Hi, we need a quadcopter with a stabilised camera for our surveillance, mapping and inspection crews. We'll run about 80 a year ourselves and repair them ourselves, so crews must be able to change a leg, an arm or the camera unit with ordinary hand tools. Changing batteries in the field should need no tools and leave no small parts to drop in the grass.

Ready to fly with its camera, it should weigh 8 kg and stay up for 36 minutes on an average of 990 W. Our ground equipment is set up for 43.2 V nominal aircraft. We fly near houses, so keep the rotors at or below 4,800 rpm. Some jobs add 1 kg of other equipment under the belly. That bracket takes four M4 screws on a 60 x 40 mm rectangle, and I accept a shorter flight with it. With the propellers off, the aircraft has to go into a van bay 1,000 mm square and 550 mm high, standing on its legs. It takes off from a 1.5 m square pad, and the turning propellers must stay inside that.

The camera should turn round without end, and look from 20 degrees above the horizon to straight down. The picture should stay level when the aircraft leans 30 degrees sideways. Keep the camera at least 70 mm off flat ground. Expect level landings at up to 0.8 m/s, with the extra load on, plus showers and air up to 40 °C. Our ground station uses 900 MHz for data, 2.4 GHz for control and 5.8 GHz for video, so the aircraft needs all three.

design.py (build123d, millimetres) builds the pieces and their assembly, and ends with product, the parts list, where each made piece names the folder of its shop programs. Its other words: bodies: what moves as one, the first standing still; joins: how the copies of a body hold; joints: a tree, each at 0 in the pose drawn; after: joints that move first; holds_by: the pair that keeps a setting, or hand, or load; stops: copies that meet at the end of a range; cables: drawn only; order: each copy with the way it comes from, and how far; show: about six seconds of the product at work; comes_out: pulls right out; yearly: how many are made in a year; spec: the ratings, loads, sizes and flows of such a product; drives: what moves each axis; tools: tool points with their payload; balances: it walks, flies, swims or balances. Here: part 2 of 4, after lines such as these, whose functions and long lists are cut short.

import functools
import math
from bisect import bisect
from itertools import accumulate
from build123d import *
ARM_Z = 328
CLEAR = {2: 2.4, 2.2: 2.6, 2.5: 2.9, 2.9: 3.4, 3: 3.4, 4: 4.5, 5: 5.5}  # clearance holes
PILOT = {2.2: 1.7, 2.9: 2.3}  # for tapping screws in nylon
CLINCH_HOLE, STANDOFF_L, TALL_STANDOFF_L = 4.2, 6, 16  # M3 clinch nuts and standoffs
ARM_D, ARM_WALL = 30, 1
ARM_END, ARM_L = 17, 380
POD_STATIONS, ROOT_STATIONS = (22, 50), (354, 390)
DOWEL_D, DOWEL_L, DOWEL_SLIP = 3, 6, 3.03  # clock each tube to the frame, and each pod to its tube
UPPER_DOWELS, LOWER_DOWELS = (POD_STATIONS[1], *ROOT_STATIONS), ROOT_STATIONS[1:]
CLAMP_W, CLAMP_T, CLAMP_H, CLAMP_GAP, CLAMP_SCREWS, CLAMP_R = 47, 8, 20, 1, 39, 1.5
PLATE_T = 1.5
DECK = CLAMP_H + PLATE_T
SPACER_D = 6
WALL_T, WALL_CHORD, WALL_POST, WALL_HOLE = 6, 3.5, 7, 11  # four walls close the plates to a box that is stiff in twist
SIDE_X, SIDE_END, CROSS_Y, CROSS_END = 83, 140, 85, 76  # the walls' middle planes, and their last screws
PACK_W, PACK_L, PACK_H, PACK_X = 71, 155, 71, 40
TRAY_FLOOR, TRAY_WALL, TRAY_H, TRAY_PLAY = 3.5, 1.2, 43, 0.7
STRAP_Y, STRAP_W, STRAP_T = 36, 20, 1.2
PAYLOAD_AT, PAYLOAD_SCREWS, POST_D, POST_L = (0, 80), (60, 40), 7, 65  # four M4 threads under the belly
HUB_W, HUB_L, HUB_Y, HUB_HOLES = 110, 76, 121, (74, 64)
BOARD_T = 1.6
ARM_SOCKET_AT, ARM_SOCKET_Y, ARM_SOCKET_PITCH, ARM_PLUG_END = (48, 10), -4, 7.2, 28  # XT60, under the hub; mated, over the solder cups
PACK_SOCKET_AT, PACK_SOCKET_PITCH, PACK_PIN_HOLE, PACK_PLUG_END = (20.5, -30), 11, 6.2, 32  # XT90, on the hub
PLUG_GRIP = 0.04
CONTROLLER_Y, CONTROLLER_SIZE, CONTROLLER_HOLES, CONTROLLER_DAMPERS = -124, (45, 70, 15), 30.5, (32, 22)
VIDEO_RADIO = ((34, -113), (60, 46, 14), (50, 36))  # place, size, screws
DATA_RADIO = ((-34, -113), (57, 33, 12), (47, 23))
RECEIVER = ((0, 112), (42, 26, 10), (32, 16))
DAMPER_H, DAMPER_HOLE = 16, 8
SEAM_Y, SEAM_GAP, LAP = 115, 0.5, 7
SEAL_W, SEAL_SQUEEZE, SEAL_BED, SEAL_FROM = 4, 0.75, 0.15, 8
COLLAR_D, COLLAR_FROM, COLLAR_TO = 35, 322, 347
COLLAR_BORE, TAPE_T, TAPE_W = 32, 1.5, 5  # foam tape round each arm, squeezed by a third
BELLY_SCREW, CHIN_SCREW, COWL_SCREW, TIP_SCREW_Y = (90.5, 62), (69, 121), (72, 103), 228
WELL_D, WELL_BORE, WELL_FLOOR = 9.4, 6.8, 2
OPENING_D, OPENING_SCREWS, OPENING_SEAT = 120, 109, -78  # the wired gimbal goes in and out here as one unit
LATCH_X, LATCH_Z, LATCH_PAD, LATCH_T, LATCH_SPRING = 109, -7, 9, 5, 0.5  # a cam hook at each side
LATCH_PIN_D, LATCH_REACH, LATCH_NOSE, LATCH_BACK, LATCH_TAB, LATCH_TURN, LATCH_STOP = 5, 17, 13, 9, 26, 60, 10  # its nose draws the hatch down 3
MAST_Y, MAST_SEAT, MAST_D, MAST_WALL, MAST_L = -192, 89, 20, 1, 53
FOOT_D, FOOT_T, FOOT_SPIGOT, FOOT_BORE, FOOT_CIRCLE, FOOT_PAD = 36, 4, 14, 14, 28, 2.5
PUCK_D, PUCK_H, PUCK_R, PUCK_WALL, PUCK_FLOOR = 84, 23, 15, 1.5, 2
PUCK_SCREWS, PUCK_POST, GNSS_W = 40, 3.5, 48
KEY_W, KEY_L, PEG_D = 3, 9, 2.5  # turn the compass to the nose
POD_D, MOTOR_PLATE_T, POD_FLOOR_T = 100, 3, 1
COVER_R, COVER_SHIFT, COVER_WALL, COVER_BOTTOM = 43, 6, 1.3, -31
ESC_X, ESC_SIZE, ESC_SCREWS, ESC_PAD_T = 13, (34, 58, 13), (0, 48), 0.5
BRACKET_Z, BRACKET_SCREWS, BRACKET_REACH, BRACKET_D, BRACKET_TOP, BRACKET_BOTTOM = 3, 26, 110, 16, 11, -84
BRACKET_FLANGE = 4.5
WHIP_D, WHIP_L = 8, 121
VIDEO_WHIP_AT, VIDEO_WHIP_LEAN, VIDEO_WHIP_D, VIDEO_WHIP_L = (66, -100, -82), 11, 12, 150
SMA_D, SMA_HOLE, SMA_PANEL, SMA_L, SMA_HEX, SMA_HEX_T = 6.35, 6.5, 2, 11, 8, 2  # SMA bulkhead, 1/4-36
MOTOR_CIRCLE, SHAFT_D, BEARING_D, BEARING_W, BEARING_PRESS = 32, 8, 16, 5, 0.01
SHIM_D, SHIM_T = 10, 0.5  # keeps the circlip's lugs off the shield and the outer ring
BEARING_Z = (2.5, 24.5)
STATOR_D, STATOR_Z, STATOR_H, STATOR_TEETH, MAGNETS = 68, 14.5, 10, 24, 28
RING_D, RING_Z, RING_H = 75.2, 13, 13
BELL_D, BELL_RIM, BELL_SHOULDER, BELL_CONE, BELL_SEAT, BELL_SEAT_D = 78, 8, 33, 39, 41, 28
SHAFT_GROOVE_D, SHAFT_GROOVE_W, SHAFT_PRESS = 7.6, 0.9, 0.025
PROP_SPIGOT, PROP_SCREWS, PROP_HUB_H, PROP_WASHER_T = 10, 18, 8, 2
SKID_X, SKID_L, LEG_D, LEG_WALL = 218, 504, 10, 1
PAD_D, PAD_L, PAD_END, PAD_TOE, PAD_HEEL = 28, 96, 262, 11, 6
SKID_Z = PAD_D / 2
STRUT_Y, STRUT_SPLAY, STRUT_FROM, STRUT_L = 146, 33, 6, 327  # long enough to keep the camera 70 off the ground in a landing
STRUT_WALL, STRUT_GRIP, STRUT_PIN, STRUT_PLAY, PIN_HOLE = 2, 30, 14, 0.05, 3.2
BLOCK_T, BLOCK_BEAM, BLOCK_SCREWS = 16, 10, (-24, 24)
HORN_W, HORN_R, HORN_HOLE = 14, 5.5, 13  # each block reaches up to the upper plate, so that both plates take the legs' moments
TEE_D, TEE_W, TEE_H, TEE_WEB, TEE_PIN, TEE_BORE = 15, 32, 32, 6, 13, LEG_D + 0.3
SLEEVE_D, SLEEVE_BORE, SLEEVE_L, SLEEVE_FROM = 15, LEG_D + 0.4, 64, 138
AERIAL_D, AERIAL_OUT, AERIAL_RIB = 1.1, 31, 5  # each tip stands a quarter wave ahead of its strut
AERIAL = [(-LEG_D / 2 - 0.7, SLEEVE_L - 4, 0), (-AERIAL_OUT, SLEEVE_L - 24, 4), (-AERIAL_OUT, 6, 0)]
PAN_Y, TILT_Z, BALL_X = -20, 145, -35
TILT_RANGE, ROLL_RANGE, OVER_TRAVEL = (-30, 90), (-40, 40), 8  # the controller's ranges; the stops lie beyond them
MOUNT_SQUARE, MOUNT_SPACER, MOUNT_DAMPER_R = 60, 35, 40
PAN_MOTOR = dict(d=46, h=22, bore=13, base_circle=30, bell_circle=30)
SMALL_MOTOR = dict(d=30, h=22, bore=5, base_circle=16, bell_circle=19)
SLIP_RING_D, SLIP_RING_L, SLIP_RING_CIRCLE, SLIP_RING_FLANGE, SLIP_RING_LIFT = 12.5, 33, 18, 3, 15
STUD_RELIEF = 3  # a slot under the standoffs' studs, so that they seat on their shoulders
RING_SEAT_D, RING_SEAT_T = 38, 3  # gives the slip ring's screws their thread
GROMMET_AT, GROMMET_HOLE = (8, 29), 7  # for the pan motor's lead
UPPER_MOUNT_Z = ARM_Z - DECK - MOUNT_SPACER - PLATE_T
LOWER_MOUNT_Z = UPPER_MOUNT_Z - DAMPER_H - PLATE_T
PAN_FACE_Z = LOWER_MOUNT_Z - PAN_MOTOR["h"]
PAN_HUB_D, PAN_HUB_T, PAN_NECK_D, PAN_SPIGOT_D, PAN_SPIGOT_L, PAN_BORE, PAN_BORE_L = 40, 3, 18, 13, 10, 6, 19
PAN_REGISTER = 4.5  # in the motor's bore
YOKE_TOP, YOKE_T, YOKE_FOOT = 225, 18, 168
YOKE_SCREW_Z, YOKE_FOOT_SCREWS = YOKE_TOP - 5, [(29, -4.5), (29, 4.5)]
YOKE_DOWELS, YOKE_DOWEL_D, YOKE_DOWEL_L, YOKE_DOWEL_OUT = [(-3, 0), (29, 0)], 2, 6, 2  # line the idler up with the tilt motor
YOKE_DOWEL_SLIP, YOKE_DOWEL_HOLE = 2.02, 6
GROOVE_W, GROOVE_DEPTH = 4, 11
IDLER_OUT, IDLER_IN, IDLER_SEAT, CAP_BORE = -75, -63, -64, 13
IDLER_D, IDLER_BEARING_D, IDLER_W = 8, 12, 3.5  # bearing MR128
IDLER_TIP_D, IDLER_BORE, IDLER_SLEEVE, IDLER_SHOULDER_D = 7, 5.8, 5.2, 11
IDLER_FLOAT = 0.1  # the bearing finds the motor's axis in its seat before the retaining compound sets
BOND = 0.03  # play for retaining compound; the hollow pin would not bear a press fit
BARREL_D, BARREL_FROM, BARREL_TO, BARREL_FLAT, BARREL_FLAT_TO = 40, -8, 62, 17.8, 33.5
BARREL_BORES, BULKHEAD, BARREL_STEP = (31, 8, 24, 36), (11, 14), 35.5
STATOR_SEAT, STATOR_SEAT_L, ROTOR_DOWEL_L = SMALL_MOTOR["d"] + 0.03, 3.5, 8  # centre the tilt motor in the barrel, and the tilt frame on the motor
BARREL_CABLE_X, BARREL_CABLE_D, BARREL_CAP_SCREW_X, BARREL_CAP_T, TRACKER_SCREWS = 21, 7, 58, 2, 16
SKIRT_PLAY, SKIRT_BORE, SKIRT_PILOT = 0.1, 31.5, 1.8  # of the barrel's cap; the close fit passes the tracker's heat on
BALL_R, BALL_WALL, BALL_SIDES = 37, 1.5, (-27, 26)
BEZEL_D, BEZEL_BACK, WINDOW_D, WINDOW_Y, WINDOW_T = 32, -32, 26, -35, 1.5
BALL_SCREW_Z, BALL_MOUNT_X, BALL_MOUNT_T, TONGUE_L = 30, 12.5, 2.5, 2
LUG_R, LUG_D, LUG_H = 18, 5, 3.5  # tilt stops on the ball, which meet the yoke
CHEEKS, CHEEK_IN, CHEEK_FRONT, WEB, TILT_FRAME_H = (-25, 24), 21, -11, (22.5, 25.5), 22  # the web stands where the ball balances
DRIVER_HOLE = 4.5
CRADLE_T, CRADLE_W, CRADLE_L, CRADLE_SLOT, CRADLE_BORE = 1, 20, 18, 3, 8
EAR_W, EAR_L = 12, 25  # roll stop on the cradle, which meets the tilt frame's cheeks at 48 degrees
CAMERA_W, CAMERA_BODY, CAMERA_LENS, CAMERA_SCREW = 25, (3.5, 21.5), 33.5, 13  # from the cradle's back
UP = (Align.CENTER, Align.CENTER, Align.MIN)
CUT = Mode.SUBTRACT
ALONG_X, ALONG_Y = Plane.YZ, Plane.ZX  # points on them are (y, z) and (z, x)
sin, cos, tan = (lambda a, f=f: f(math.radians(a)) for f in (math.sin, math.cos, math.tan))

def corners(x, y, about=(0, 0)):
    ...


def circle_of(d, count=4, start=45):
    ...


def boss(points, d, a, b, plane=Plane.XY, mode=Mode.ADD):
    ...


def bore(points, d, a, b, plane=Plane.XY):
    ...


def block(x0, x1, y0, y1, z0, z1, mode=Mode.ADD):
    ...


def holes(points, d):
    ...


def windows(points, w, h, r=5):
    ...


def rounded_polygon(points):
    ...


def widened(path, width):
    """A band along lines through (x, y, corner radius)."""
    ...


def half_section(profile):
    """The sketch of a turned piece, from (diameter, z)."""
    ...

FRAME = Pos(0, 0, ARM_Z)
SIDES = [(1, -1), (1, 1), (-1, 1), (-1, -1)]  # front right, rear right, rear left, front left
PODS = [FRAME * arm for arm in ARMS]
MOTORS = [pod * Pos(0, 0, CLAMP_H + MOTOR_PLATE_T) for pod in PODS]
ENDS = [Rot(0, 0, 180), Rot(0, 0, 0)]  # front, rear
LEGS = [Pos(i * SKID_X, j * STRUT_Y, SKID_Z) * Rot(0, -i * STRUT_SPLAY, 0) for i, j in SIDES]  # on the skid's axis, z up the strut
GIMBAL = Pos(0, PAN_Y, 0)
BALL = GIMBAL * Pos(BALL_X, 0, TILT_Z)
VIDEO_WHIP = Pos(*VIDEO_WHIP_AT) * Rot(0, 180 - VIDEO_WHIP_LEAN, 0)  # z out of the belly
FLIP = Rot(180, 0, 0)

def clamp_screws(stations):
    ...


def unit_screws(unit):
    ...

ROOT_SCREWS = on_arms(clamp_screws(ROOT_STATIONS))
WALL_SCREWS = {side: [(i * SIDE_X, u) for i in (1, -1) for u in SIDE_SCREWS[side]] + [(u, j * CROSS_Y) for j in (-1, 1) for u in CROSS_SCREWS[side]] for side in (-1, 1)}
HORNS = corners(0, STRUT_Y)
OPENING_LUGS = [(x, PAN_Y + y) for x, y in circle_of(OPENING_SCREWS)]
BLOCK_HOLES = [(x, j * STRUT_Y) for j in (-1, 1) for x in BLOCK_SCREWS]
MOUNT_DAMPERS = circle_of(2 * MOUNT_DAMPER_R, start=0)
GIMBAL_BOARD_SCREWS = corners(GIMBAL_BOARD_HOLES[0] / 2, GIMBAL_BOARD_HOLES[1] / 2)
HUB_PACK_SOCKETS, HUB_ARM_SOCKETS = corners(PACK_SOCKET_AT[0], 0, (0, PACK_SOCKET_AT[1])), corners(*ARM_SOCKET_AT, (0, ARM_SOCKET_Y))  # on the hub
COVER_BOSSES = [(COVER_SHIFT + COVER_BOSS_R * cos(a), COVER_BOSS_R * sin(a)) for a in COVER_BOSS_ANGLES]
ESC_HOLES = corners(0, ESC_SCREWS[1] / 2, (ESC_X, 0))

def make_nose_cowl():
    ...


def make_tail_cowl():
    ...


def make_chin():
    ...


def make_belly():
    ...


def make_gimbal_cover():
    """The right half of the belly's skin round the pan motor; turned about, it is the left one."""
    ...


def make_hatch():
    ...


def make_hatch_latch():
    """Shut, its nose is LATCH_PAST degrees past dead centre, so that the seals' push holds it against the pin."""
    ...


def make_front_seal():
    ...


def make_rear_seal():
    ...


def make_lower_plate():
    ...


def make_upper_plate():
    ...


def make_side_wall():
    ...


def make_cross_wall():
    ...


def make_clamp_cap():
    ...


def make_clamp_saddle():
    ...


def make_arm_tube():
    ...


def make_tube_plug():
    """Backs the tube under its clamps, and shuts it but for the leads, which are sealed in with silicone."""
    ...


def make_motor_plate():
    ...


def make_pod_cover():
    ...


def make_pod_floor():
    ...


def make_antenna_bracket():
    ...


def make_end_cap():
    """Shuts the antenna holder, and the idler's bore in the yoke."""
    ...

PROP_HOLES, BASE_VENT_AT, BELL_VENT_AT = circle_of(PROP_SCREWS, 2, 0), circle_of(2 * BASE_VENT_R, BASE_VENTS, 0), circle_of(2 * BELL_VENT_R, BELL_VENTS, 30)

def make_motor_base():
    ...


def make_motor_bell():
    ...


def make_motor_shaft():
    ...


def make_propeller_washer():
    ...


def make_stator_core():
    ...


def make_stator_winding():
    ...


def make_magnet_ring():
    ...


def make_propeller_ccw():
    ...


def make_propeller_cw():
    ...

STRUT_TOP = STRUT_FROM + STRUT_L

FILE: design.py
STRUT_MOUTH = STRUT_TOP - STRUT_GRIP
HORN_TOP = DECK + CLAMP_H


def on_strut(along, out=0):
    """x and z of a point of the right struts, from the underside of the lower plate."""
    return SKID_X - along * sin(STRUT_SPLAY) + out * cos(STRUT_SPLAY), SKID_Z + along * cos(STRUT_SPLAY) + out * sin(STRUT_SPLAY) - (ARM_Z - DECK)


def make_leg_block():
    def at_height(z, out):
        return on_strut((z - on_strut(0, out)[1]) / cos(STRUT_SPLAY), out)

    half = BLOCK_T / 2
    right = [(*at_height(-BLOCK_BEAM, -half), 6), (*on_strut(STRUT_MOUTH, -half), 1), (*on_strut(STRUT_MOUTH, half), 1), (*at_height(0, half), 3),
             (HORN_W / 2, 0, HORN_R), (HORN_W / 2, HORN_TOP, 1)]
    with BuildPart() as legs:
        with BuildSketch(Plane.XZ):
            add(rounded_polygon(right + [(-x, z, r) for x, z, r in right[::-1]]))
        extrude(amount=half, both=True)
        bore([(x, 0) for x in BLOCK_SCREWS], 4, -BLOCK_BEAM - 8, 0)  # M4
        bore([(0, 0)], 5, HORN_TOP - HORN_HOLE, HORN_TOP)  # M5
        x, z = on_strut(STRUT_MOUTH + STRUT_PIN)
        bore([(z, x), (z, -x)], 3, -half, half, ALONG_Y)  # M3
        x, z = on_strut(STRUT_MOUTH)
        for i in (-1, 1):
            bore([(0, 0)], LEG_D + STRUT_PLAY, -1, STRUT_GRIP, Plane(Pos(i * x, 0, z) * Rot(0, -i * STRUT_SPLAY, 0)))
    return legs.part


def plain_tube(d, wall, a, b):
    with BuildPart() as tube:
        boss([(0, 0)], d, a, b)
        bore([(0, 0)], d - 2 * wall, a, b)
    return tube.part


def make_strut():
    with BuildPart() as strut:
        add(plain_tube(LEG_D, STRUT_WALL, STRUT_FROM, STRUT_TOP))
        bore([(STRUT_MOUTH + STRUT_PIN, 0)], PIN_HOLE, -LEG_D, LEG_D, ALONG_Y)
        bore([(0, TEE_PIN)], PIN_HOLE, -LEG_D, LEG_D, ALONG_X)
    return strut.part


def make_skid():
    return plain_tube(LEG_D, LEG_WALL, -SKID_L / 2, SKID_L / 2)


def make_tee():
    """Bonded on skid and strut; the cross screw turns the strut so that its upper hole meets the leg block's."""
    with BuildPart() as tee:
        boss([(0, 0)], TEE_D, -TEE_W / 2, TEE_W / 2, ALONG_Y)
        boss([(0, 0)], TEE_D - 0.4, 0, TEE_H)
        with BuildSketch(ALONG_X):
            Polygon((1 - TEE_W / 2, 0), (TEE_W / 2 - 1, 0), (TEE_W / 2 - 1, TEE_D / 2 + 1), (6, TEE_H - 2), (-6, TEE_H - 2), (1 - TEE_W / 2, TEE_D / 2 + 1), align=None)
        extrude(amount=TEE_WEB / 2, both=True)
        boss([(0, TEE_PIN)], 8, -TEE_D / 2, TEE_D / 2, ALONG_X)
        bore([(0, 0)], TEE_BORE, -TEE_W, TEE_W, ALONG_Y)
        bore([(0, 0)], TEE_BORE, STRUT_FROM, TEE_H)
        bore([(0, 0)], LEG_D - 2 * STRUT_WALL, 0, STRUT_FROM)
        bore([(0, TEE_PIN)], CLEAR[3], -TEE_D, TEE_D, ALONG_X)
    return tee.part


def make_skid_pad():
    with BuildPart() as pad:
        Cylinder(PAD_D / 2, PAD_L, align=UP)
        fillet(pad.edges().sort_by(Axis.Z)[-1], PAD_TOE)
        fillet(pad.edges().sort_by(Axis.Z)[0], PAD_HEEL)
        bore([(0, 0)], LEG_D + STRUT_PLAY, 0, SKID_L / 2 - (PAD_END - PAD_L))
    return pad.part


def make_antenna_sleeve():
    with BuildPart() as sleeve:
        revolve(half_section([(SLEEVE_BORE, 0), (SLEEVE_D - 2, 0), (SLEEVE_D, 3), (SLEEVE_D, SLEEVE_L - 12), (SLEEVE_D - 2.5, SLEEVE_L), (SLEEVE_BORE, SLEEVE_L)]), Axis.Z)
        with BuildSketch(ALONG_X):
            add(widened([*AERIAL[:2], (*AERIAL[2][:2], 3), (AERIAL[0][0], AERIAL[2][1], 0)], AERIAL_RIB))  # a closed bow
        extrude(amount=AERIAL_RIB / 2, both=True)
        bore([(0, 0)], SLEEVE_BORE, 0, SLEEVE_L)
        with BuildSketch(ALONG_X.offset(-0.8)):  # channel for the receiver's antenna wire, which silicone holds
            add(widened([(AERIAL[0][0], SLEEVE_L + 1, 0), (*AERIAL[0][:2], 4), *AERIAL[1:]], 1.6))
        extrude(amount=SLEEVE_D, mode=CUT)
    return sleeve.part


# ---------------------------------------------------------------- Mast and puck
MAST_BORE = MAST_D - 2 * MAST_WALL
FOOT_OUTSIDE = [(FOOT_D, 0), (FOOT_D, FOOT_T - 0.5), (FOOT_D - 1, FOOT_T), (MAST_BORE - 0.2, FOOT_T), (MAST_BORE - 0.2, FOOT_T + FOOT_SPIGOT - 0.5), (MAST_BORE - 1.2, FOOT_T + FOOT_SPIGOT)]


def make_mast_foot():
    with BuildPart() as foot:
        revolve(half_section([(FOOT_BORE, 0), *FOOT_OUTSIDE, (FOOT_BORE, FOOT_T + FOOT_SPIGOT)]), Axis.Z)
        bore(circle_of(FOOT_CIRCLE), 3, 0, FOOT_T)  # M3
    return foot.part


def make_mast():
    return plain_tube(MAST_D, MAST_WALL, 0, MAST_L)


def make_puck_base():
    screws = corners(PUCK_SCREWS / 2, PUCK_SCREWS / 2)
    with BuildPart() as base:
        boss([(0, 0)], PUCK_D - 2 * PUCK_WALL - 0.6, 0, PUCK_FLOOR)
        boss([(0, 0)], MAST_BORE - 0.4, -FOOT_SPIGOT, 0)
        chamfer(base.edges().sort_by(Axis.Z)[0], 0.5)
        boss(screws, 6.5, 0, PUCK_FLOOR + PUCK_POST)
        bore([(0, 0)], FOOT_BORE, -FOOT_SPIGOT, PUCK_FLOOR)
        bore(screws, CLEAR[2.2], 0, PUCK_FLOOR + PUCK_POST)
        bore(screws, 4.8, 0, 2)
        block(-KEY_W / 2, KEY_W / 2, -FOOT_BORE / 2 - 0.5, 1.5 - FOOT_BORE / 2, -KEY_L, PUCK_FLOOR)
        boss([(0, -PUCK_SCREWS / 2)], PEG_D, 0, PUCK_FLOOR + PUCK_POST + BOARD_T)
    return base.part


def make_puck_dome():
    screws, board = corners(PUCK_SCREWS / 2, PUCK_SCREWS / 2), PUCK_FLOOR + PUCK_POST + BOARD_T
    with BuildPart() as dome:
        with BuildSketch(Plane.XZ):
            for inset, mode in ((0, Mode.ADD), (PUCK_WALL, CUT)):
                r, h = PUCK_D / 2 - inset, PUCK_H - inset
                add(rounded_polygon([(0, 0, 0), (r, 0, 0), (r, h - 1.5, PUCK_R - inset), (0, h, 0)]), mode=mode)
        revolve(axis=Axis.Z)
        boss(screws, 5.5, board, PUCK_H - 2)
        bore(screws, PILOT[2.2], board, board + 7)
    return dome.part


# ---------------------------------------------------------------- Gimbal
def make_upper_damper_plate():
    with BuildPart() as plate:
        with BuildSketch():
            add(rounded_polygon([(48, -27, 10), (48, 27, 10), (0, 53, 16), (-48, 27, 10), (-48, -27, 10), (0, -53, 16)]))
            holes(MOUNT_DAMPERS, DAMPER_HOLE)
            holes(corners(MOUNT_SQUARE / 2, MOUNT_SQUARE / 2), CLEAR[3])
            holes(GIMBAL_BOARD_SCREWS, CLINCH_HOLE)
            windows([(0, 0)], 50, 62, 14)
        extrude(amount=PLATE_T)
    return plate.part


def make_lower_damper_plate():
    tip, waist = MOUNT_DAMPER_R + 8, 18
    quarter = [(tip, -8, 7), (tip, 8, 7), (waist, waist, 20)]
    with BuildPart() as plate:
        with BuildSketch():
            add(rounded_polygon([(x * cos(a) - y * sin(a), x * sin(a) + y * cos(a), r) for a in range(0, 360, 90) for x, y, r in quarter]))
            holes(MOUNT_DAMPERS, DAMPER_HOLE)
            holes(circle_of(PAN_MOTOR["base_circle"]), CLEAR[2.5])
            holes([(0, 0)], SLIP_RING_D + 0.3)
            SlotCenterToCenter(SLIP_RING_CIRCLE, STUD_RELIEF, mode=CUT)
            holes([GROMMET_AT], GROMMET_HOLE)
        extrude(amount=PLATE_T)
    return plate.part


def make_slip_ring_seat():
    with BuildPart() as seat:
        with BuildSketch():
            Circle(RING_SEAT_D / 2)
            holes(circle_of(PAN_MOTOR["base_circle"]), CLEAR[2.5])
            holes(circle_of(SLIP_RING_CIRCLE, 2, 0), 2)  # M2
            holes([(0, 0)], SLIP_RING_D + 0.3)
        extrude(amount=RING_SEAT_T)
    return seat.part


HUB_NECK = YOKE_TOP - PAN_FACE_Z
PAN_HUB_OUTSIDE = [(PAN_SPIGOT_D - 1, HUB_NECK - PAN_SPIGOT_L + 0.5), (PAN_SPIGOT_D - 0.04, HUB_NECK - PAN_SPIGOT_L + 1), (PAN_SPIGOT_D - 0.04, HUB_NECK), (PAN_NECK_D, HUB_NECK),
                   (PAN_NECK_D, -PAN_HUB_T), (PAN_HUB_D - 1, -PAN_HUB_T), (PAN_HUB_D, 0.5 - PAN_HUB_T), (PAN_HUB_D, 0), (PAN_MOTOR["bore"] - 0.04, 0),
                   (PAN_MOTOR["bore"] - 0.04, PAN_REGISTER - 0.3), (PAN_MOTOR["bore"] - 0.6, PAN_REGISTER)]


def make_pan_hub():
    with BuildPart() as hub:
        revolve(half_section([(PAN_BORE, PAN_HUB_OUTSIDE[0][1]), *PAN_HUB_OUTSIDE, (PAN_BORE, PAN_HUB_OUTSIDE[-1][1])]), Axis.Z)
        bore(circle_of(PAN_MOTOR["bell_circle"]), CLEAR[2.5], -PAN_HUB_T, 0)
        bore([(YOKE_SCREW_Z - PAN_FACE_Z, 0)], 3, -10, 10, ALONG_Y)  # M3
    return hub.part


YOKE_SEAT = TILT_Z + BARREL_FLAT
YOKE = [(IDLER_OUT, 136, 3), (IDLER_IN, 136, 1), (IDLER_IN, 174, 8), (-8, 202, 3.5), (-8, YOKE_SEAT, 0.5), (33, YOKE_SEAT, 0.5), (33, YOKE_FOOT, 1), (22, YOKE_FOOT, 4),
        (8, 182, 8), (8, 212, 8), (11, 217, 4), (11, YOKE_TOP, 1), (-11, YOKE_TOP, 1), (-11, 208.5, 4), (-69, 179, 18), (IDLER_OUT, 155, 15)]
GROOVES = [[(0, 210, 0), (-66, 176.5, 15), (-71.5, 155, 12), (-71.5, 147, 0)], [(0, 212, 0), (0, 184, 12), (21, 163, 0)],
           [(-10, 205, 0), (0, 210, 5), (0, 199, 0)]]  # the leads are bedded in silicone here


def make_pan_yoke():
    axis = [(0, TILT_Z)]
    with BuildPart() as yoke:
        with BuildSketch(Plane.XZ):
            add(rounded_polygon(YOKE))
        extrude(amount=YOKE_T / 2, both=True)
        for path in GROOVES:
            with BuildSketch(Plane.XZ.offset(-YOKE_T / 2)):
                add(widened(path, GROOVE_W))
            extrude(amount=GROOVE_DEPTH, mode=CUT)
        bore([(0, 0)], PAN_SPIGOT_D, YOKE_TOP - PAN_SPIGOT_L, YOKE_TOP)
        bore([(0, 0)], PAN_BORE, YOKE_TOP - PAN_BORE_L, YOKE_TOP)
        bore([(YOKE_SCREW_Z, 0)], PIN_HOLE, -YOKE_T, YOKE_T, ALONG_Y)
        bore(YOKE_FOOT_SCREWS, CLEAR[3], YOKE_SEAT, YOKE_FOOT)
        bore(YOKE_DOWELS, YOKE_DOWEL_D, YOKE_SEAT, YOKE_SEAT + YOKE_DOWEL_HOLE)
        bore(axis, CAP_BORE, IDLER_OUT, IDLER_SEAT - IDLER_W, ALONG_X)
        bore(axis, IDLER_BEARING_D + IDLER_FLOAT, IDLER_SEAT - IDLER_W, IDLER_SEAT, ALONG_X)
        bore(axis, IDLER_SHOULDER_D, IDLER_SEAT, IDLER_IN, ALONG_X)
    return yoke.part


MOTOR_BORE, CENTRE_BORE, NECK_BORE, CHAMBER_BORE = BARREL_BORES
BARREL_OUTSIDE = [(BARREL_D - 1, BARREL_FROM), (BARREL_D, BARREL_FROM + 0.5), (BARREL_D, BARREL_TO)]
BARREL_CHAMBER = [(CHAMBER_BORE + 0.8, BARREL_TO), (CHAMBER_BORE, BARREL_TO - 0.4), (CHAMBER_BORE, BARREL_STEP), (NECK_BORE, BARREL_STEP), (NECK_BORE, BULKHEAD[1]), (CENTRE_BORE, BULKHEAD[1])]
BARREL_MOTOR_ROOM = [(CENTRE_BORE, BULKHEAD[0]), (STATOR_SEAT, BULKHEAD[0]), (STATOR_SEAT, BULKHEAD[0] - STATOR_SEAT_L), (MOTOR_BORE, BULKHEAD[0] - STATOR_SEAT_L - 1),
                     (MOTOR_BORE, BARREL_FROM + 0.5), (MOTOR_BORE + 1, BARREL_FROM)]


def make_tilt_housing():
    """Built about z, the tilt axis; its flat faces +y."""
    with BuildPart() as barrel:
        revolve(half_section(BARREL_OUTSIDE + BARREL_CHAMBER + BARREL_MOTOR_ROOM), Axis.Z)
        block(-BARREL_D, BARREL_D, BARREL_FLAT, BARREL_D, BARREL_FROM, BARREL_FLAT_TO, CUT)
        bore(circle_of(SMALL_MOTOR["base_circle"]), CLEAR[2.5], *BULKHEAD)
        bore([(BARREL_CABLE_X, 0)], BARREL_CABLE_D, 0, BARREL_D, ALONG_Y)
        bore(YOKE_FOOT_SCREWS, 3, 0, BARREL_D, ALONG_Y)  # M3
        bore(YOKE_DOWELS, YOKE_DOWEL_SLIP, 0, BARREL_D, ALONG_Y)
        bore([(0, BARREL_CAP_SCREW_X)], CLEAR[2.2], -BARREL_D, BARREL_D, ALONG_X)
    return barrel.part


SKIRT_D, SKIRT_L = CHAMBER_BORE - SKIRT_PLAY, 2 * (BARREL_TO - BARREL_CAP_SCREW_X)
BARREL_CAP_OUTSIDE = [(SKIRT_D - 1, -SKIRT_L), (SKIRT_D, 0.5 - SKIRT_L), (SKIRT_D, 0), (BARREL_D, 0), (BARREL_D, BARREL_CAP_T - 1), (BARREL_D - 2, BARREL_CAP_T)]
BARREL_CAP_INSIDE = [(SKIRT_BORE, 0), (SKIRT_BORE, -SKIRT_L)]


def make_barrel_cap():
    """The tracking module's heat sink: the module is screwed to its floor, on thermal paste."""
    with BuildPart() as cap:
        revolve(half_section([*BARREL_CAP_OUTSIDE, (0, BARREL_CAP_T), (0, 0), *BARREL_CAP_INSIDE]), Axis.Z)
        bore([(0, -SKIRT_L / 2)], SKIRT_PILOT, -BARREL_D, BARREL_D, ALONG_X)
        bore(corners(0, TRACKER_SCREWS / 2), CLEAR[2.5], 0, BARREL_CAP_T)
    return cap.part


def make_tilt_frame():
    (left, right), (web_in, web_out) = CHEEKS, WEB
    ring = circle_of(SMALL_MOTOR["bell_circle"])
    with BuildPart() as frame:
        with BuildSketch():
            add(rounded_polygon([(left, CHEEK_FRONT, 1), (-CHEEK_IN, CHEEK_FRONT, 1), (-CHEEK_IN, web_in, 5.5), (CHEEK_IN, web_in, 5.5), (CHEEK_IN, CHEEK_FRONT, 1),
                                 (right, CHEEK_FRONT, 1), (right, web_out, 9), (left, web_out, 10)]))
        extrude(amount=TILT_FRAME_H / 2, both=True)
        bore(ring, CLEAR[2.5], CHEEK_IN, right, ALONG_X)
        bore(ring, DRIVER_HOLE, left, -CHEEK_IN, ALONG_X)
        bore([(0, 0)], IDLER_TIP_D, left, -CHEEK_IN, ALONG_X)
        bore([(0, 0)], SMALL_MOTOR["bore"], CHEEK_IN, right, ALONG_X)
        bore(circle_of(SMALL_MOTOR["base_circle"]), CLEAR[2.5], *WEB, ALONG_Y)
        bore(corners(0, BALL_MOUNT_X), 2.5, *WEB, ALONG_Y)  # M2.5
    return frame.part


PIN_L = BALL_X + CHEEKS[0] - (IDLER_SEAT - IDLER_W)
PIN_OUTSIDE = [(IDLER_TIP_D - 0.4, -CHEEKS[0] - CHEEK_IN), (IDLER_TIP_D - BOND, -CHEEKS[0] - CHEEK_IN - 0.5), (IDLER_TIP_D - BOND, 0), (IDLER_D - 0.3, 0), (IDLER_D - BOND, -0.3),
               (IDLER_D - BOND, -PIN_L)]


def make_idler_pin():
    with BuildPart() as pin:
        revolve(half_section([(IDLER_BORE, PIN_OUTSIDE[0][1]), *PIN_OUTSIDE, (IDLER_BORE, -PIN_L)]), Axis.Z)
    return pin.part


def make_camera_cradle():
    """z runs along the optical axis, from the roll motor's face."""
    half, t = CAMERA_W / 2, CRADLE_T
    with BuildPart() as cradle:
        with BuildSketch(Plane.XZ):
            add(rounded_polygon([(-half - t, CRADLE_L, 0), (-half - t, 0, 2 * t), (half + t, 0, 2 * t), (half + t, CRADLE_L, 0),
                                 (half, CRADLE_L, 0), (half, t, t), (-half, t, t), (-half, CRADLE_L, 0)]))
        extrude(amount=CRADLE_W / 2, both=True)
        with BuildSketch():
            RectangleRounded(EAR_W, EAR_L, 2, align=(Align.CENTER, Align.MIN))
        extrude(amount=t)
        bore(circle_of(SMALL_MOTOR["bell_circle"]), CLEAR[2.5], 0, t)
        bore([(0, 0)], CRADLE_BORE, 0, t)
        with BuildSketch(ALONG_X):  # slots, to balance the camera
            with Locations((0, CAMERA_SCREW)):
                SlotCenterToCenter(CRADLE_SLOT, CLEAR[2.5], rotation=90)
        extrude(amount=CAMERA_W, both=True, mode=CUT)
    return cradle.part


def ball_body(inset):
    with BuildPart() as ball:
        Sphere(BALL_R - inset, rotation=(0, 90, 0))
        block(BALL_SIDES[0] + inset, BALL_SIDES[1] - inset, -50, 50, -50, 50, Mode.INTERSECT)
    return ball.part


def ball_half(side, features):
    meets = math.degrees(math.acos((YOKE_T + LUG_D) / 2 / LUG_R))
    lug = meets - TILT_RANGE[1] - OVER_TRAVEL if side > 0 else 180 - meets - TILT_RANGE[0] + OVER_TRAVEL
    with BuildPart() as half:
        add(ball_body(0))
        add(ball_body(BALL_WALL), mode=CUT)
        add([piece for solid in features.solids() for piece in (solid & ball_body(BALL_WALL / 2)).solids()])
        block(-50, 50, 0, -side * 50, -50, 50, CUT)
        bore([(0, 0)], SMALL_MOTOR["d"] + 0.8, CHEEKS[1], 40, ALONG_X)
        bore([(0, 0)], IDLER_D + 2, -40, CHEEKS[0], ALONG_X)
        boss(circle_of(2 * LUG_R, 1, lug), LUG_D, BALL_SIDES[0] - LUG_H, BALL_SIDES[0], ALONG_X)
    return half.part


def make_ball_front():
    screws = corners(BALL_SCREW_Z, 0)
    with BuildPart() as bosses:
        boss(screws, 7, -30, 0, ALONG_Y)
    inside = 2 * (BALL_R - BALL_WALL)
    with BuildPart() as tongue:  # centres the halves, and keeps spray out of their seam
        boss([(0, 0)], inside + BALL_WALL, -TONGUE_L, 0, ALONG_Y)
        boss([(0, 0)], inside - 0.8, 0, TONGUE_L, ALONG_Y)
        bore([(0, 0)], inside - 2.8, -TONGUE_L, TONGUE_L, ALONG_Y)
        block(-CHEEK_IN, CHEEK_IN, -50, 50, -50, 50, Mode.INTERSECT)
    with BuildPart() as front:
        add(ball_half(-1, bosses.part))
        add(tongue.part)
        boss([(0, 0)], BEZEL_D, -BALL_R, BEZEL_BACK, ALONG_Y)
        bore([(0, 0)], WINDOW_D + 1, -BALL_R - 1, WINDOW_Y, ALONG_Y)
        bore([(0, 0)], WINDOW_D - 4, WINDOW_Y, BEZEL_BACK, ALONG_Y)
        bore(screws, PILOT[2.2], -8, 0, ALONG_Y)
    return front.part


def make_ball_rear():
    screws, mounts = corners(BALL_SCREW_Z, 0), corners(0, BALL_MOUNT_X)
    with BuildPart() as bosses:
        boss(screws, 7.4, 0, 30, ALONG_Y)
        boss(mounts, 7.4, WEB[1], 40, ALONG_Y)
    with BuildPart() as rear:
        add(ball_half(1, bosses.part))
        for points, seat, hole in ((screws, 3, CLEAR[2.2]), (mounts, WEB[1] + BALL_MOUNT_T, CLEAR[2.5])):
            bore(points, 5.2, seat, 40, ALONG_Y)
            bore(points, hole, seat - 3, seat, ALONG_Y)
    return rear.part


# ---------------------------------------------------------------- Bought parts
def make_screw(d, length):
    """ISO 7380 button head."""
    head, high, key = {2.5: (4.7, 1.4, 1.5), 3: (5.7, 1.65, 2), 4: (7.6, 2.2, 2.5), 5: (9.5, 2.75, 3)}[d]
    with BuildPart() as screw:
        with BuildSketch(Plane.XZ):
            with BuildLine():
                Polyline((0.2 * head, high), (0, high), (0, -length), (0.38 * d, -length), (d / 2, 0.12 * d - length), (d / 2, 0), (head / 2, 0), (head / 2, 0.15 * high))
                RadiusArc((head / 2, 0.15 * high), (0.2 * head, high), -0.6 * head)
            make_face()
        revolve(axis=Axis.Z)
        with BuildSketch(Plane.XY.offset(high)):
            RegularPolygon(key / 2, 6, major_radius=False)
        extrude(amount=-0.6 * high, mode=CUT)
    return screw.part


def make_pan_screw(d, length, pointed=True):
    """Pan head, cross recess."""
    head, high = {2: (4, 1.6), 2.2: (4.2, 1.83), 2.9: (5.5, 2.41)}[d]
    tip = [(0.2 * d, -length), (d, 0.8 * d - length)] if pointed else [(0.75 * d, -length), (d, 0.12 * d - length)]
    with BuildPart() as screw:
        revolve(half_section([(0, -length), *tip, (d, 0), (head, 0), (head, 0.58 * high), (0.65 * head, high), (0, high)]), Axis.Z)
        with Locations((0, 0, high)), PolarLocations(0, 2, angular_range=180):
            Box(0.5 * head, 0.12 * head, high, mode=CUT)
    return screw.part


def make_shoulder_screw():
    """5 x 6, M4; the shoulder seats on z = 0."""
    with BuildPart() as screw:
        revolve(half_section([(0, -8), (3.2, -8), (4, -7.6), (4, -2), (3, -2), (3, 0), (LATCH_PIN_D, 0), (LATCH_PIN_D, 6), (9, 6), (9, 9.6), (8.2, 10), (0, 10)]), Axis.Z)
        with BuildSketch(Plane.XY.offset(10)):
            RegularPolygon(1.25, 6, major_radius=False)
        extrude(amount=-2, mode=CUT)
    return screw.part


def make_dowel(d, length):
    """ISO 2338."""
    with BuildPart() as dowel:
        Cylinder(d / 2, length, align=UP)
        chamfer(dowel.edges().filter_by(GeomType.CIRCLE), 0.1 * d)
    return dowel.part


def make_ring_standoff():
    with BuildPart() as standoff:
        add(make_nut(2, 4, SLIP_RING_LIFT))
        boss([(0, 0)], 2, -3, SLIP_RING_LIFT - 5)
    return standoff.part


def make_sleeve(outer, inner, a, b):
    return plain_tube(outer, (outer - inner) / 2, a, b)


def make_outer_ring(d, outside, wide=BEARING_W):
    """Of a ball bearing, with its shields; its set of balls is drawn as one ring"""
    pitch, ball = (d + outside) / 2, (outside - d) / 4
    with BuildPart() as ring:
        add(make_sleeve(outside, pitch - ball / 2, 0, wide))
        bore([(0, 0)], pitch + 0.7 * ball, 0.3, wide - 0.3)
        with Locations((0, 0, wide / 2)):
            Torus(pitch / 2, ball / 2)
    return ring.part


def make_inner_ring(d, outside, wide=BEARING_W):
    pitch, ball = (d + outside) / 2, (outside - d) / 4
    with BuildPart() as ring:
        add(make_sleeve(pitch - 0.7 * ball, d, 0, wide))
        with Locations((0, 0, wide / 2)):
            Torus(pitch / 2, ball / 2 + 0.02, mode=CUT)
    return ring.part


def make_nut(d, across, high, collar=0):
    with BuildPart() as nut:
        with BuildSketch():
            RegularPolygon(across / 2, 6, major_radius=False)
        extrude(amount=high)
        if collar:
            boss([(0, 0)], across - 0.5, high, high + collar)
        bore([(0, 0)], d, 0, high + collar)
    return nut.part


def make_clinch_nut():
    with BuildPart() as nut:
        revolve(half_section([(3, -0.9), (CLINCH_HOLE, -0.9), (CLINCH_HOLE, 0), (6.3, 0), (6.3, 1.5), (3, 1.5)]), Axis.Z)
    return nut.part


def make_battery_pack():
    with BuildPart() as pack:
        add(make_case((PACK_W, PACK_L, PACK_H), radius=9))
        with BuildSketch(ALONG_X):  # its lifting loop
            with Locations((0, PACK_H)):
                RectangleRounded(46, 36, 14)
                RectangleRounded(43.6, 33.6, 12.8, mode=CUT)
        extrude(amount=8, both=True)
    return pack.part


def make_battery_strap():
    """Drawn tight round both packs and the lower plate; its hooks lie on its loops over the top."""
    wide, high = 2 * PACK_X + PACK_W, PLATE_T + TRAY_FLOOR + PACK_H
    with BuildPart() as strap:
        with BuildSketch(Plane.XZ):
            with Locations((0, high / 2)):
                RectangleRounded(wide + 2 * STRAP_T, high + 2 * STRAP_T, 0.5 + STRAP_T)
                RectangleRounded(wide, high, 0.5, mode=CUT)
        extrude(amount=STRAP_W / 2, both=True)
        block(-60, 60, -STRAP_W / 2, STRAP_W / 2, high + STRAP_T, high + 2 * STRAP_T)
    return strap.part

def make_grommet():
    with BuildPart() as grommet:
        revolve(half_section([(4, -1.2), (9.5, -1.2), (9.5, 0), (GROMMET_HOLE, 0), (GROMMET_HOLE, PLATE_T), (9.5, PLATE_T), (9.5, PLATE_T + 1.2), (4, PLATE_T + 1.2)]), Axis.Z)
    return grommet.part


def make_circlip():
    """DIN 471, 8 x 0.8."""
    with BuildPart() as ring:
        with BuildSketch():
            with Locations((0, 0.3)):
                Circle(5)
            with Locations((0, -4.5)):
                Rectangle(6.6, 4.6)
            Circle(7, mode=Mode.INTERSECT)
            Circle(SHAFT_GROOVE_D / 2, mode=CUT)
            Rectangle(1.8, 10, align=(Align.CENTER, Align.MAX), mode=CUT)
            holes(corners(2.1, 0, (0, -5.4)), 1.2)
        extrude(amount=0.8)
    return ring.part


def make_damper():
    """Its two grooves snap into plates that lie DAMPER_H apart."""
    lower = [(4, -PLATE_T - 2), (9, -PLATE_T - 2), (11, -PLATE_T - 1), (11, -PLATE_T), (DAMPER_HOLE, -PLATE_T), (DAMPER_HOLE, 0), (11, 0), (11, 1.5), (14, 4), (15, 6.5)]
    room = [(4, 2), (11, 6)]
    upper, top = ([(d, DAMPER_H - z) for d, z in side] for side in (lower, room))
    with BuildPart() as damper:
        revolve(half_section(lower + upper[::-1] + top + room[::-1]), Axis.Z)
    return damper.part


def make_case(size, screws=(), radius=3, d=3):
    """A cased unit, tapped from below."""
    with BuildPart() as case:
        with BuildSketch():
            RectangleRounded(size[0], size[1], radius)
        extrude(amount=size[2])
        chamfer(case.edges().group_by(Axis.Z)[-1], min(1, size[2] / 4))
        if screws:
            bore(screws, d, 0, 6)
    return case.part


def make_finned_case(size, screws):
    with BuildPart() as case:
        add(make_case(size, screws))
        with Locations((0, 0, size[2])), GridLocations(3.5, 0, int(size[0] / 3.5) - 3, 1):
            Box(2, size[1] - 16, 6, mode=CUT)
    return case.part


def make_thermal_pad():
    with BuildPart() as pad:
        with BuildSketch():
            RectangleRounded(*ESC_SIZE[:2], 3)
            holes(corners(0, ESC_SCREWS[1] / 2), CLEAR[3])
        extrude(amount=ESC_PAD_T)
    return pad.part


def make_gnss_module():
    with BuildPart() as module:
        block(-GNSS_W / 2, GNSS_W / 2, -GNSS_W / 2, GNSS_W / 2, 0, BOARD_T)
        block(-16, 16, -16, 16, BOARD_T, BOARD_T + 7)  # patch antenna
        bore(corners(PUCK_SCREWS / 2, PUCK_SCREWS / 2), CLEAR[2.2], 0, BOARD_T)
        bore([(0, -PUCK_SCREWS / 2)], PEG_D + 0.7, 0, BOARD_T)
    return module.part


def keyed_body(w, t, a, b, mode=Mode.ADD):
    """The outline of the XT plugs: two corners are cut, so that they fit one way only."""
    key = [(-w / 2, -t / 2), (w / 2 - t / 3, -t / 2), (w / 2, -t / 6), (w / 2, t / 6), (w / 2 - t / 3, t / 2), (-w / 2, t / 2)]
    with BuildSketch(Plane.XY.offset(a)) as sketch:
        Polygon(*key, align=None)
    extrude(sketch.sketch, amount=b - a, mode=mode)


def make_arm_socket():
    with BuildPart() as socket:
        keyed_body(15.6, 8.2, 0, 16)
        keyed_body(13.6, 6.2, 8, 16, CUT)
        boss(corners(ARM_SOCKET_PITCH / 2, 0), 4.4, -3, 0)
    return socket.part


def make_arm_plug():
    with BuildPart() as plug:
        keyed_body(13.6 + PLUG_GRIP, 6.2 + PLUG_GRIP, 8, 16)
        keyed_body(15.6, 8.2, 16, 24)
        boss(corners(ARM_SOCKET_PITCH / 2, 0), 5.2, 24, ARM_PLUG_END)  # solder cups in shrink sleeving
    return plug.part


def make_pack_socket():
    with BuildPart() as socket:
        keyed_body(22, 11, 0, 20)
        keyed_body(19.6, 8.6, 10, 20, CUT)
        boss(corners(PACK_SOCKET_PITCH / 2, 0), PACK_PIN_HOLE - 0.2, -3, 0)
    return socket.part


def make_pack_plug():
    with BuildPart() as plug:
        keyed_body(19.6 + PLUG_GRIP, 8.6 + PLUG_GRIP, 10, 20)
        keyed_body(22, 11, 20, PACK_PLUG_END)
    return plug.part


def make_sma_jack():
    """Its thread runs along +z through the panel, whose outer face is z = 0."""
    with BuildPart() as jack:
        with BuildSketch(Plane.XY.offset(-SMA_PANEL)):
            RegularPolygon(SMA_HEX / 2, 6, major_radius=False)
        extrude(amount=-SMA_HEX_T)
        boss([(0, 0)], SMA_D, -SMA_PANEL, SMA_L - SMA_PANEL)
        boss([(0, 0)], 4, -SMA_PANEL - 10, -SMA_PANEL)
    return jack.part


def make_whip(d, length):
    with BuildPart() as whip:
        boss([(0, 0)], d, 14, length)
        fillet(whip.edges().sort_by(Axis.Z)[-1], 0.45 * d)
        boss([(0, 0)], 9, 3, 14)
        bore([(0, 0)], SMA_D, 3, SMA_L - SMA_PANEL)
    return whip.part


def make_button_body():
    with BuildPart() as body:
        revolve(half_section([(0, -18), (10, -18), (10, -12), (12, -12), (12, 0), (14, 0), (14, 0.7), (12.4, 1.5), (9.2, 1.5), (9.2, -2.6), (0, -2.6)]), Axis.Z)
        for x in (-2.5, 2.5):
            block(x - 0.25, x + 0.25, -1.1, 1.1, -23, -18)
    return body.part


def make_button():
    with BuildPart() as button:
        boss([(0, 0)], 9, -1, 1.8)
        fillet(button.edges().sort_by(Axis.Z)[-1], 0.25)
    return button.part


def make_status_lamp():
    with BuildPart() as lamp:
        revolve(half_section([(0, -18), (8, -18), (8, 0), (10, 0), (10, 1), (9, 1.5), (5, 1.5), (3.5, 2.5), (0, 2.5)]), Axis.Z)
    return lamp.part


def make_gimbal_stator(motor):
    d, h, bore_d = motor["d"], motor["h"], motor["bore"]
    with BuildPart() as stator:
        inner = bore_d + 2.2
        revolve(half_section([(bore_d, 0), (d - 1, 0), (d, 0.5), (d, 7), (inner + 4, 7), (inner + 4, 8.5), (d - 6, 8.5), (d - 6, h - 5), (inner, h - 5), (inner, 2), (bore_d, 2)]), Axis.Z)
        bore(circle_of(motor["base_circle"]), 2.5, 0, 4.5)
    return stator.part


def make_gimbal_rotor(motor):
    d, h, bore_d = motor["d"], motor["h"], motor["bore"]
    with BuildPart() as rotor:
        shaft = bore_d + 2.1
        revolve(half_section([(bore_d, 2.1), (shaft, 2.1), (shaft, h - 4.9), (d - 5.4, h - 4.9), (d - 5.4, 7.5), (d, 7.5), (d, h - 0.5), (d - 1, h), (bore_d, h)]), Axis.Z)
        bore(circle_of(motor["bell_circle"]), 2.5, h - 4, h)
    return rotor.part


def make_slip_ring():
    with BuildPart() as capsule:
        boss([(0, 0)], 24, 0, SLIP_RING_FLANGE)
        boss([(0, 0)], SLIP_RING_D - 0.1, -SLIP_RING_L, 0)
        bore([(0, 0)], 5.6, -SLIP_RING_L, -4)
        bore(circle_of(SLIP_RING_CIRCLE, 2, 0), CLEAR[2], 0, SLIP_RING_FLANGE)
    return capsule.part


def make_slip_ring_rotor():
    with BuildPart() as rotor:
        boss([(0, 0)], 5.5, -SLIP_RING_L - 3, -4.1)
        boss([(0, 0)], PAN_BORE - 0.05, -SLIP_RING_L - 8, -SLIP_RING_L - 0.2)
    return rotor.part


def make_camera():
    with BuildPart() as camera:
        with BuildSketch(Plane.XY.offset(CAMERA_BODY[0])):
            RectangleRounded(CAMERA_W, CAMERA_W, 2.5)
        extrude(amount=CAMERA_BODY[1] - CAMERA_BODY[0])
        boss([(0, 0)], 20, CAMERA_BODY[1], CAMERA_LENS)
        bore([(0, 0)], 15, CAMERA_LENS - 1, CAMERA_LENS)
        for way in (-1, 1):
            bore([(0, CAMERA_SCREW)], 2.5, way * CAMERA_W / 2, way * (CAMERA_W / 2 - 4.5), ALONG_X)
    return camera.part


def make_window():
    with BuildPart() as window:
        Cylinder(WINDOW_D / 2, WINDOW_T, align=UP)
    return window.part


# ---------------------------------------------------------------- Assembly
def at(base, points, z, turn=Rot(0, 0, 0)):
    return [base * Pos(x, y, z) * turn for x, y in points]


def each(bases, points, z, turn=Rot(0, 0, 0)):
    return [place for base in bases for place in at(base, points, z, turn)]


def stations(bases, along, turn=Rot(0, 0, 0)):
    return each(bases, [(-s, 0) for s in along], 0, turn)


TO_X, TO_Y = ALONG_X.location, ALONG_Y.location  # z onto x, z onto y
ORIGIN = [(0, 0)]
PACK_TOP = TRAY_FLOOR - CLAMP_H + PACK_H
HUB_Z = CLAMP_H + STANDOFF_L
HUB_TOP = HUB_Z + BOARD_T
HUB = FRAME * Pos(0, HUB_Y)
CONTROLLER = FRAME * Pos(0, CONTROLLER_Y, DECK + DAMPER_H)
CONTROLLER_SCREWS = corners(CONTROLLER_HOLES / 2, CONTROLLER_HOLES / 2)
MAST = FRAME * Pos(0, MAST_Y, MAST_SEAT)
PUCK = MAST * Pos(0, 0, FOOT_T + MAST_L)
BARREL = GIMBAL * Pos(0, 0, TILT_Z) * TO_X
PAN_DRIVE = GIMBAL * Pos(0, 0, LOWER_MOUNT_Z) * FLIP
TILT_DRIVE = BARREL * Pos(0, 0, BULKHEAD[0]) * FLIP
ROLL_DRIVE = BALL * Pos(0, WEB[0], 0) * TO_Y * FLIP
CRADLE = ROLL_DRIVE * Pos(0, 0, SMALL_MOTOR["h"]) * Rot(0, 0, 90)
JACKS = [PODS[3] * Pos(BRACKET_REACH, 0, BRACKET_BOTTOM) * FLIP, FRAME * VIDEO_WHIP]
PROPS = [motor * Pos(0, 0, BELL_SEAT) * Rot(0, 0, turn) for motor, turn in zip(MOTORS, (35, -25, 35, -25))]
BELLS = [prop * Pos(0, 0, -BELL_SEAT) for prop in PROPS]
ARM_SOCKETS, PACK_SOCKETS = at(HUB, HUB_ARM_SOCKETS, HUB_Z, Rot(0, 0, -90) * FLIP), at(HUB, HUB_PACK_SOCKETS, HUB_TOP)
GIMBAL_BOARD_Z = UPPER_MOUNT_Z + TALL_STANDOFF_L
LATCHES = [FRAME * end * Pos(0, 0, LATCH_Z) * TO_X for end in ENDS]  # left, right; z outward
ESC_Z = COVER_BOTTOM + ESC_PAD_T
TEES = [leg * Rot(0, 0, 90 - 90 * i) for leg, (i, _) in zip(LEGS, SIDES)]  # x outward

if __name__ == "__main__":
    saddle, cap, arm_tube, tube_plug, damper = make_clamp_saddle(), make_clamp_cap(), make_arm_tube(), make_tube_plug(), make_damper()
    side_wall, cross_wall, leg_block, strut, skid = make_side_wall(), make_cross_wall(), make_leg_block(), make_strut(), make_skid()
    tee, skid_pad, sleeve, gimbal_cover, latch, shoulder_screw = make_tee(), make_skid_pad(), make_antenna_sleeve(), make_gimbal_cover(), make_hatch_latch(), make_shoulder_screw()
    motor_plate, pod_cover, pod_floor, thermal_pad, chin = make_motor_plate(), make_pod_cover(), make_pod_floor(), make_thermal_pad(), make_chin()
    base, bell, shaft, prop_washer, circlip = make_motor_base(), make_motor_bell(), make_motor_shaft(), make_propeller_washer(), make_circlip()
    core, winding, magnet_ring, propeller_ccw, propeller_cw = make_stator_core(), make_stator_winding(), make_magnet_ring(), make_propeller_ccw(), make_propeller_cw()
    outer_ring, inner_ring, wave_washer = make_outer_ring(SHAFT_D, BEARING_D), make_inner_ring(SHAFT_D, BEARING_D), make_sleeve(10.6, 8.2, 0, 0.5)
    esc, pack, strap = make_case(ESC_SIZE, corners(0, ESC_SCREWS[1] / 2)), make_battery_pack(), make_battery_strap()
    post, mount_spacer, shim = make_sleeve(POST_D, 4, 0, POST_L), make_sleeve(SPACER_D, 3, 0, MOUNT_SPACER), make_sleeve(SHIM_D, SHAFT_D, 0, SHIM_T)
    dowel, yoke_dowel, arm_seal = make_dowel(DOWEL_D, DOWEL_L), make_dowel(YOKE_DOWEL_D, YOKE_DOWEL_L), make_sleeve(ARM_D + 2 * TAPE_T, ARM_D, 0, TAPE_W)
    latch_insert, latch_spring, ring_standoff = make_sleeve(5, 4, -8, 0), make_sleeve(10, 5.3, 0, LATCH_SPRING), make_ring_standoff()
    standoff, tall_standoff, clinch_nut = make_sleeve(CLINCH_HOLE, 3, 0, STANDOFF_L), make_sleeve(CLINCH_HOLE, 3, 0, TALL_STANDOFF_L), make_clinch_nut()
    arm_socket, arm_plug, pack_socket, pack_plug = make_arm_socket(), make_arm_plug(), make_pack_socket(), make_pack_plug()
    jack, jack_nut, end_cap = make_sma_jack(), make_nut(SMA_D, 8, 2), make_end_cap()
    small_stator, small_rotor, lock_nut, insert = make_gimbal_stator(SMALL_MOTOR), make_gimbal_rotor(SMALL_MOTOR), make_nut(3, 5.5, 2.4, 1.6), make_sleeve(4, 3, -6, 0)
    m5x10, m4x30, m4x10, m3x20, m3x16, m3x10, m3x8, m3x6 = (make_screw(*size) for size in ((5, 10), (4, 30), (4, 10), (3, 20), (3, 16), (3, 10), (3, 8), (3, 6)))
    m25x8, m25x6, m25x5, m25x4, m2x6 = *(make_screw(2.5, length) for length in (8, 6, 5, 4)), make_pan_screw(2, 6, False)
    st29x16, st29x9, st22x9, st22x6 = (make_pan_screw(*size) for size in ((2.9, 16), (2.9, 9.5), (2.2, 9.5), (2.2, 6.5)))
    video_radio, data_radio, receiver = (make(unit[1], unit_screws(((0, 0), *unit[1:]))) for make, unit in ((make_finned_case, VIDEO_RADIO), (make_case, DATA_RADIO), (make_case, RECEIVER)))
    plug_places = [place for pod in PODS for place in (pod * Pos(-ARM_END, 0) * Rot(0, -90, 0), pod * Pos(-ARM_END - ARM_L, 0) * Rot(0, 90, 0))]
    strut_pin = STRUT_MOUTH + STRUT_PIN
    small_base, small_bell = circle_of(SMALL_MOTOR["base_circle"]), circle_of(SMALL_MOTOR["bell_circle"])
    assembly = Compound(children=[
        FRAME * Pos(0, 0, -DECK) * make_lower_plate(),  # Lower plate-1
        FRAME * Pos(0, 0, CLAMP_H) * make_upper_plate(),  # Upper plate-1
        *[FRAME * Pos(i * SIDE_X - WALL_T / 2, 0, 0) * TO_X * side_wall for i in (1, -1)],  # Side wall
        *[FRAME * Pos(0, j * CROSS_Y + WALL_T / 2, 0) * Rot(90, 0, 0) * cross_wall for j in (-1, 1)],  # Cross wall
        *[place * clinch_nut for place in at(FRAME, corners(*CHIN_SCREW) + corners(*BELLY_SCREW), -CLAMP_H) + at(FRAME, corners(*COWL_SCREW), CLAMP_H, FLIP)],  # Clinch nut
        *[place * m3x8 for place in at(FRAME, WALL_SCREWS[-1], -DECK, FLIP) + at(FRAME, WALL_SCREWS[1], DECK)],  # Wall screw, thread lock
        *[place * saddle for place in stations(PODS, ROOT_STATIONS, FLIP) + stations(PODS, POD_STATIONS)],  # Clamp saddle
        *[place * cap for place in stations(PODS, ROOT_STATIONS) + stations(PODS, POD_STATIONS, FLIP)],  # Clamp cap
        *[place * m4x10 for place in at(FRAME, ROOT_SCREWS, -DECK, FLIP) + each(MOTORS, clamp_screws(POD_STATIONS), 0)],  # Saddle screw, thread lock
        *[place * m4x30 for place in at(FRAME, ROOT_SCREWS, DECK) + each(PODS, clamp_screws(POD_STATIONS), -CLAMP_H, FLIP)],  # Clamp screw, thread lock
        *[pod * arm_tube for pod in PODS],  # Arm tube
        *[place * tube_plug for place in plug_places],  # Tube plug
        *[place * dowel for place in each(PODS, [(-s, 0) for s in UPPER_DOWELS], CLAMP_H, FLIP) + each(PODS, [(-s, 0) for s in LOWER_DOWELS], -CLAMP_H)],  # Arm dowel
        *[pod * Pos(-COLLAR_FROM - 0.5, 0) * Rot(0, -90, 0) * arm_seal for pod in PODS],  # Arm seal
        *[place * motor_plate for place in each(PODS, ORIGIN, CLAMP_H)],  # Motor plate
        *[pod * pod_cover for pod in PODS],  # Pod cover
        *[place * pod_floor for place in each(PODS, ORIGIN, COVER_BOTTOM - POD_FLOOR_T)],  # Pod floor
        *[place * st29x9 for place in each(MOTORS, COVER_BOSSES, 0) + each(PODS, COVER_BOSSES, COVER_BOTTOM - POD_FLOOR_T, FLIP)],  # Pod screw
        *[place * thermal_pad for place in each(PODS, [(ESC_X, 0)], COVER_BOTTOM)],  # Thermal pad
        *[place * esc for place in each(PODS, [(ESC_X, 0)], ESC_Z)],  # Speed controller
        *[place * m3x6 for place in each(PODS, ESC_HOLES, COVER_BOTTOM - POD_FLOOR_T, FLIP)],  # Speed controller screw, thread lock
        *[motor * base for motor in MOTORS],  # Motor base
        *[place * m4x10 for place in each(PODS, circle_of(MOTOR_CIRCLE), CLAMP_H, FLIP)],  # Motor screw, thread lock
        *[place * core for place in each(MOTORS, ORIGIN, STATOR_Z)],  # Motor stator
        *[place * winding for place in each(MOTORS, ORIGIN, STATOR_Z)],  # Motor winding
        *[motor * Pos(0, 0, z) * outer_ring for motor in MOTORS for z in BEARING_Z],  # Motor bearing outer ring
        *[motor * Pos(0, 0, z) * inner_ring for motor in MOTORS for z in BEARING_Z],  # Motor bearing inner ring
        *[place * bell for place in BELLS],  # Motor bell
        *[place * magnet_ring for place in each(BELLS, ORIGIN, RING_Z)],  # Motor magnet ring
        *[place * shaft for place in BELLS],  # Motor shaft
        *[place * wave_washer for place in each(BELLS, ORIGIN, BEARING_Z[1] + BEARING_W)],  # Wave washer
        *[place * shim for place in each(BELLS, ORIGIN, BEARING_Z[0] - SHIM_T)],  # Motor shim
        *[place * circlip for place in each(BELLS, ORIGIN, BEARING_Z[0] - SHIM_T - 0.8)],  # Circlip
        *[place * propeller_ccw for place in PROPS[::2]],  # Propeller CCW
        *[place * propeller_cw for place in PROPS[1::2]],  # Propeller CW
        *[place * prop_washer for place in each(PROPS, ORIGIN, PROP_HUB_H)],  # Propeller washer
        *[place * m3x16 for place in each(PROPS, PROP_HOLES, PROP_HUB_H + PROP_WASHER_T)],  # Propeller screw, thread lock
        PODS[3] * make_antenna_bracket(),  # Antenna bracket-1
        *[place * st29x16 for place in at(PODS[3] * TO_X, corners(BRACKET_SCREWS / 2, 0, (0, BRACKET_Z)), COVER_SHIFT + COVER_R + BRACKET_FLANGE)],  # Bracket screw
        PODS[3] * Pos(BRACKET_REACH, 0, BRACKET_TOP) * end_cap,  # End cap-1
        *[place * jack for place in JACKS],  # Antenna jack
        *[place * jack_nut for place in JACKS],  # Jack nut
        JACKS[0] * make_whip(WHIP_D, WHIP_L),  # Data antenna-1
        JACKS[1] * make_whip(VIDEO_WHIP_D, VIDEO_WHIP_L),  # Video antenna-1
        *[FRAME * Pos(0, j * STRUT_Y, -DECK) * leg_block for j in (-1, 1)],  # Leg block
        *[place * m4x10 for place in at(FRAME, BLOCK_HOLES, -CLAMP_H)],  # Leg block screw, thread lock
        *[place * m5x10 for place in at(FRAME, HORNS, DECK)],  # Horn screw, thread lock
        *[leg * strut for leg in LEGS],  # Strut
        *[leg * Pos(0, -j * BLOCK_T / 2, strut_pin) * Rot(j * 90, 0, 0) * m3x16 for leg, (_, j) in zip(LEGS, SIDES)],  # Strut screw, thread lock
        *[leg * Pos(0, 0, SLEEVE_FROM) * sleeve for leg in LEGS[1:3]],  # Antenna sleeve
        *[Pos(i * SKID_X, 0, SKID_Z) * TO_Y * skid for i in (1, -1)],  # Skid
        *[place * tee for place in TEES],  # Tee
        *[place * TO_X * Pos(0, TEE_PIN, TEE_D / 2) * m3x20 for place in TEES],  # Tee screw
        *[place * TO_X * Pos(0, TEE_PIN, -TEE_D / 2) * FLIP * lock_nut for place in TEES],  # Tee nut
        *[Pos(i * SKID_X, j * (PAD_END - PAD_L), SKID_Z) * Rot(-j * 90, 0, 0) * skid_pad for i, j in SIDES],  # Skid pad
        FRAME * make_belly(),  # Belly-1
        *[FRAME * Pos(0, PAN_Y) * end * Pos(0, -PAN_Y) * gimbal_cover for end in ENDS],  # Gimbal cover
        *[place * insert for place in at(FRAME, OPENING_LUGS, OPENING_SEAT, FLIP)],  # Cover insert
        *[place * m3x6 for place in at(FRAME, OPENING_LUGS, OPENING_SEAT - WELL_FLOOR, FLIP)],  # Cover screw, thread lock
        *[FRAME * end * chin for end in ENDS],  # Chin
        FRAME * make_nose_cowl(),  # Nose cowl-1
        FRAME * make_tail_cowl(),  # Tail cowl-1
        FRAME * make_hatch(),  # Hatch-1
        FRAME * Pos(0, (LAP + SEAL_W) / 2 - SEAM_Y, 0) * Rot(90, 0, 0) * make_front_seal(),  # Front seal-1
        FRAME * Pos(0, SEAM_Y - (LAP - SEAL_W) / 2, 0) * Rot(90, 0, 0) * make_rear_seal(),  # Rear seal-1
        *[place * m3x6 for place in at(FRAME, corners(*CHIN_SCREW) + corners(*BELLY_SCREW), -DECK - WELL_FLOOR, FLIP)],  # Hull screw, thread lock
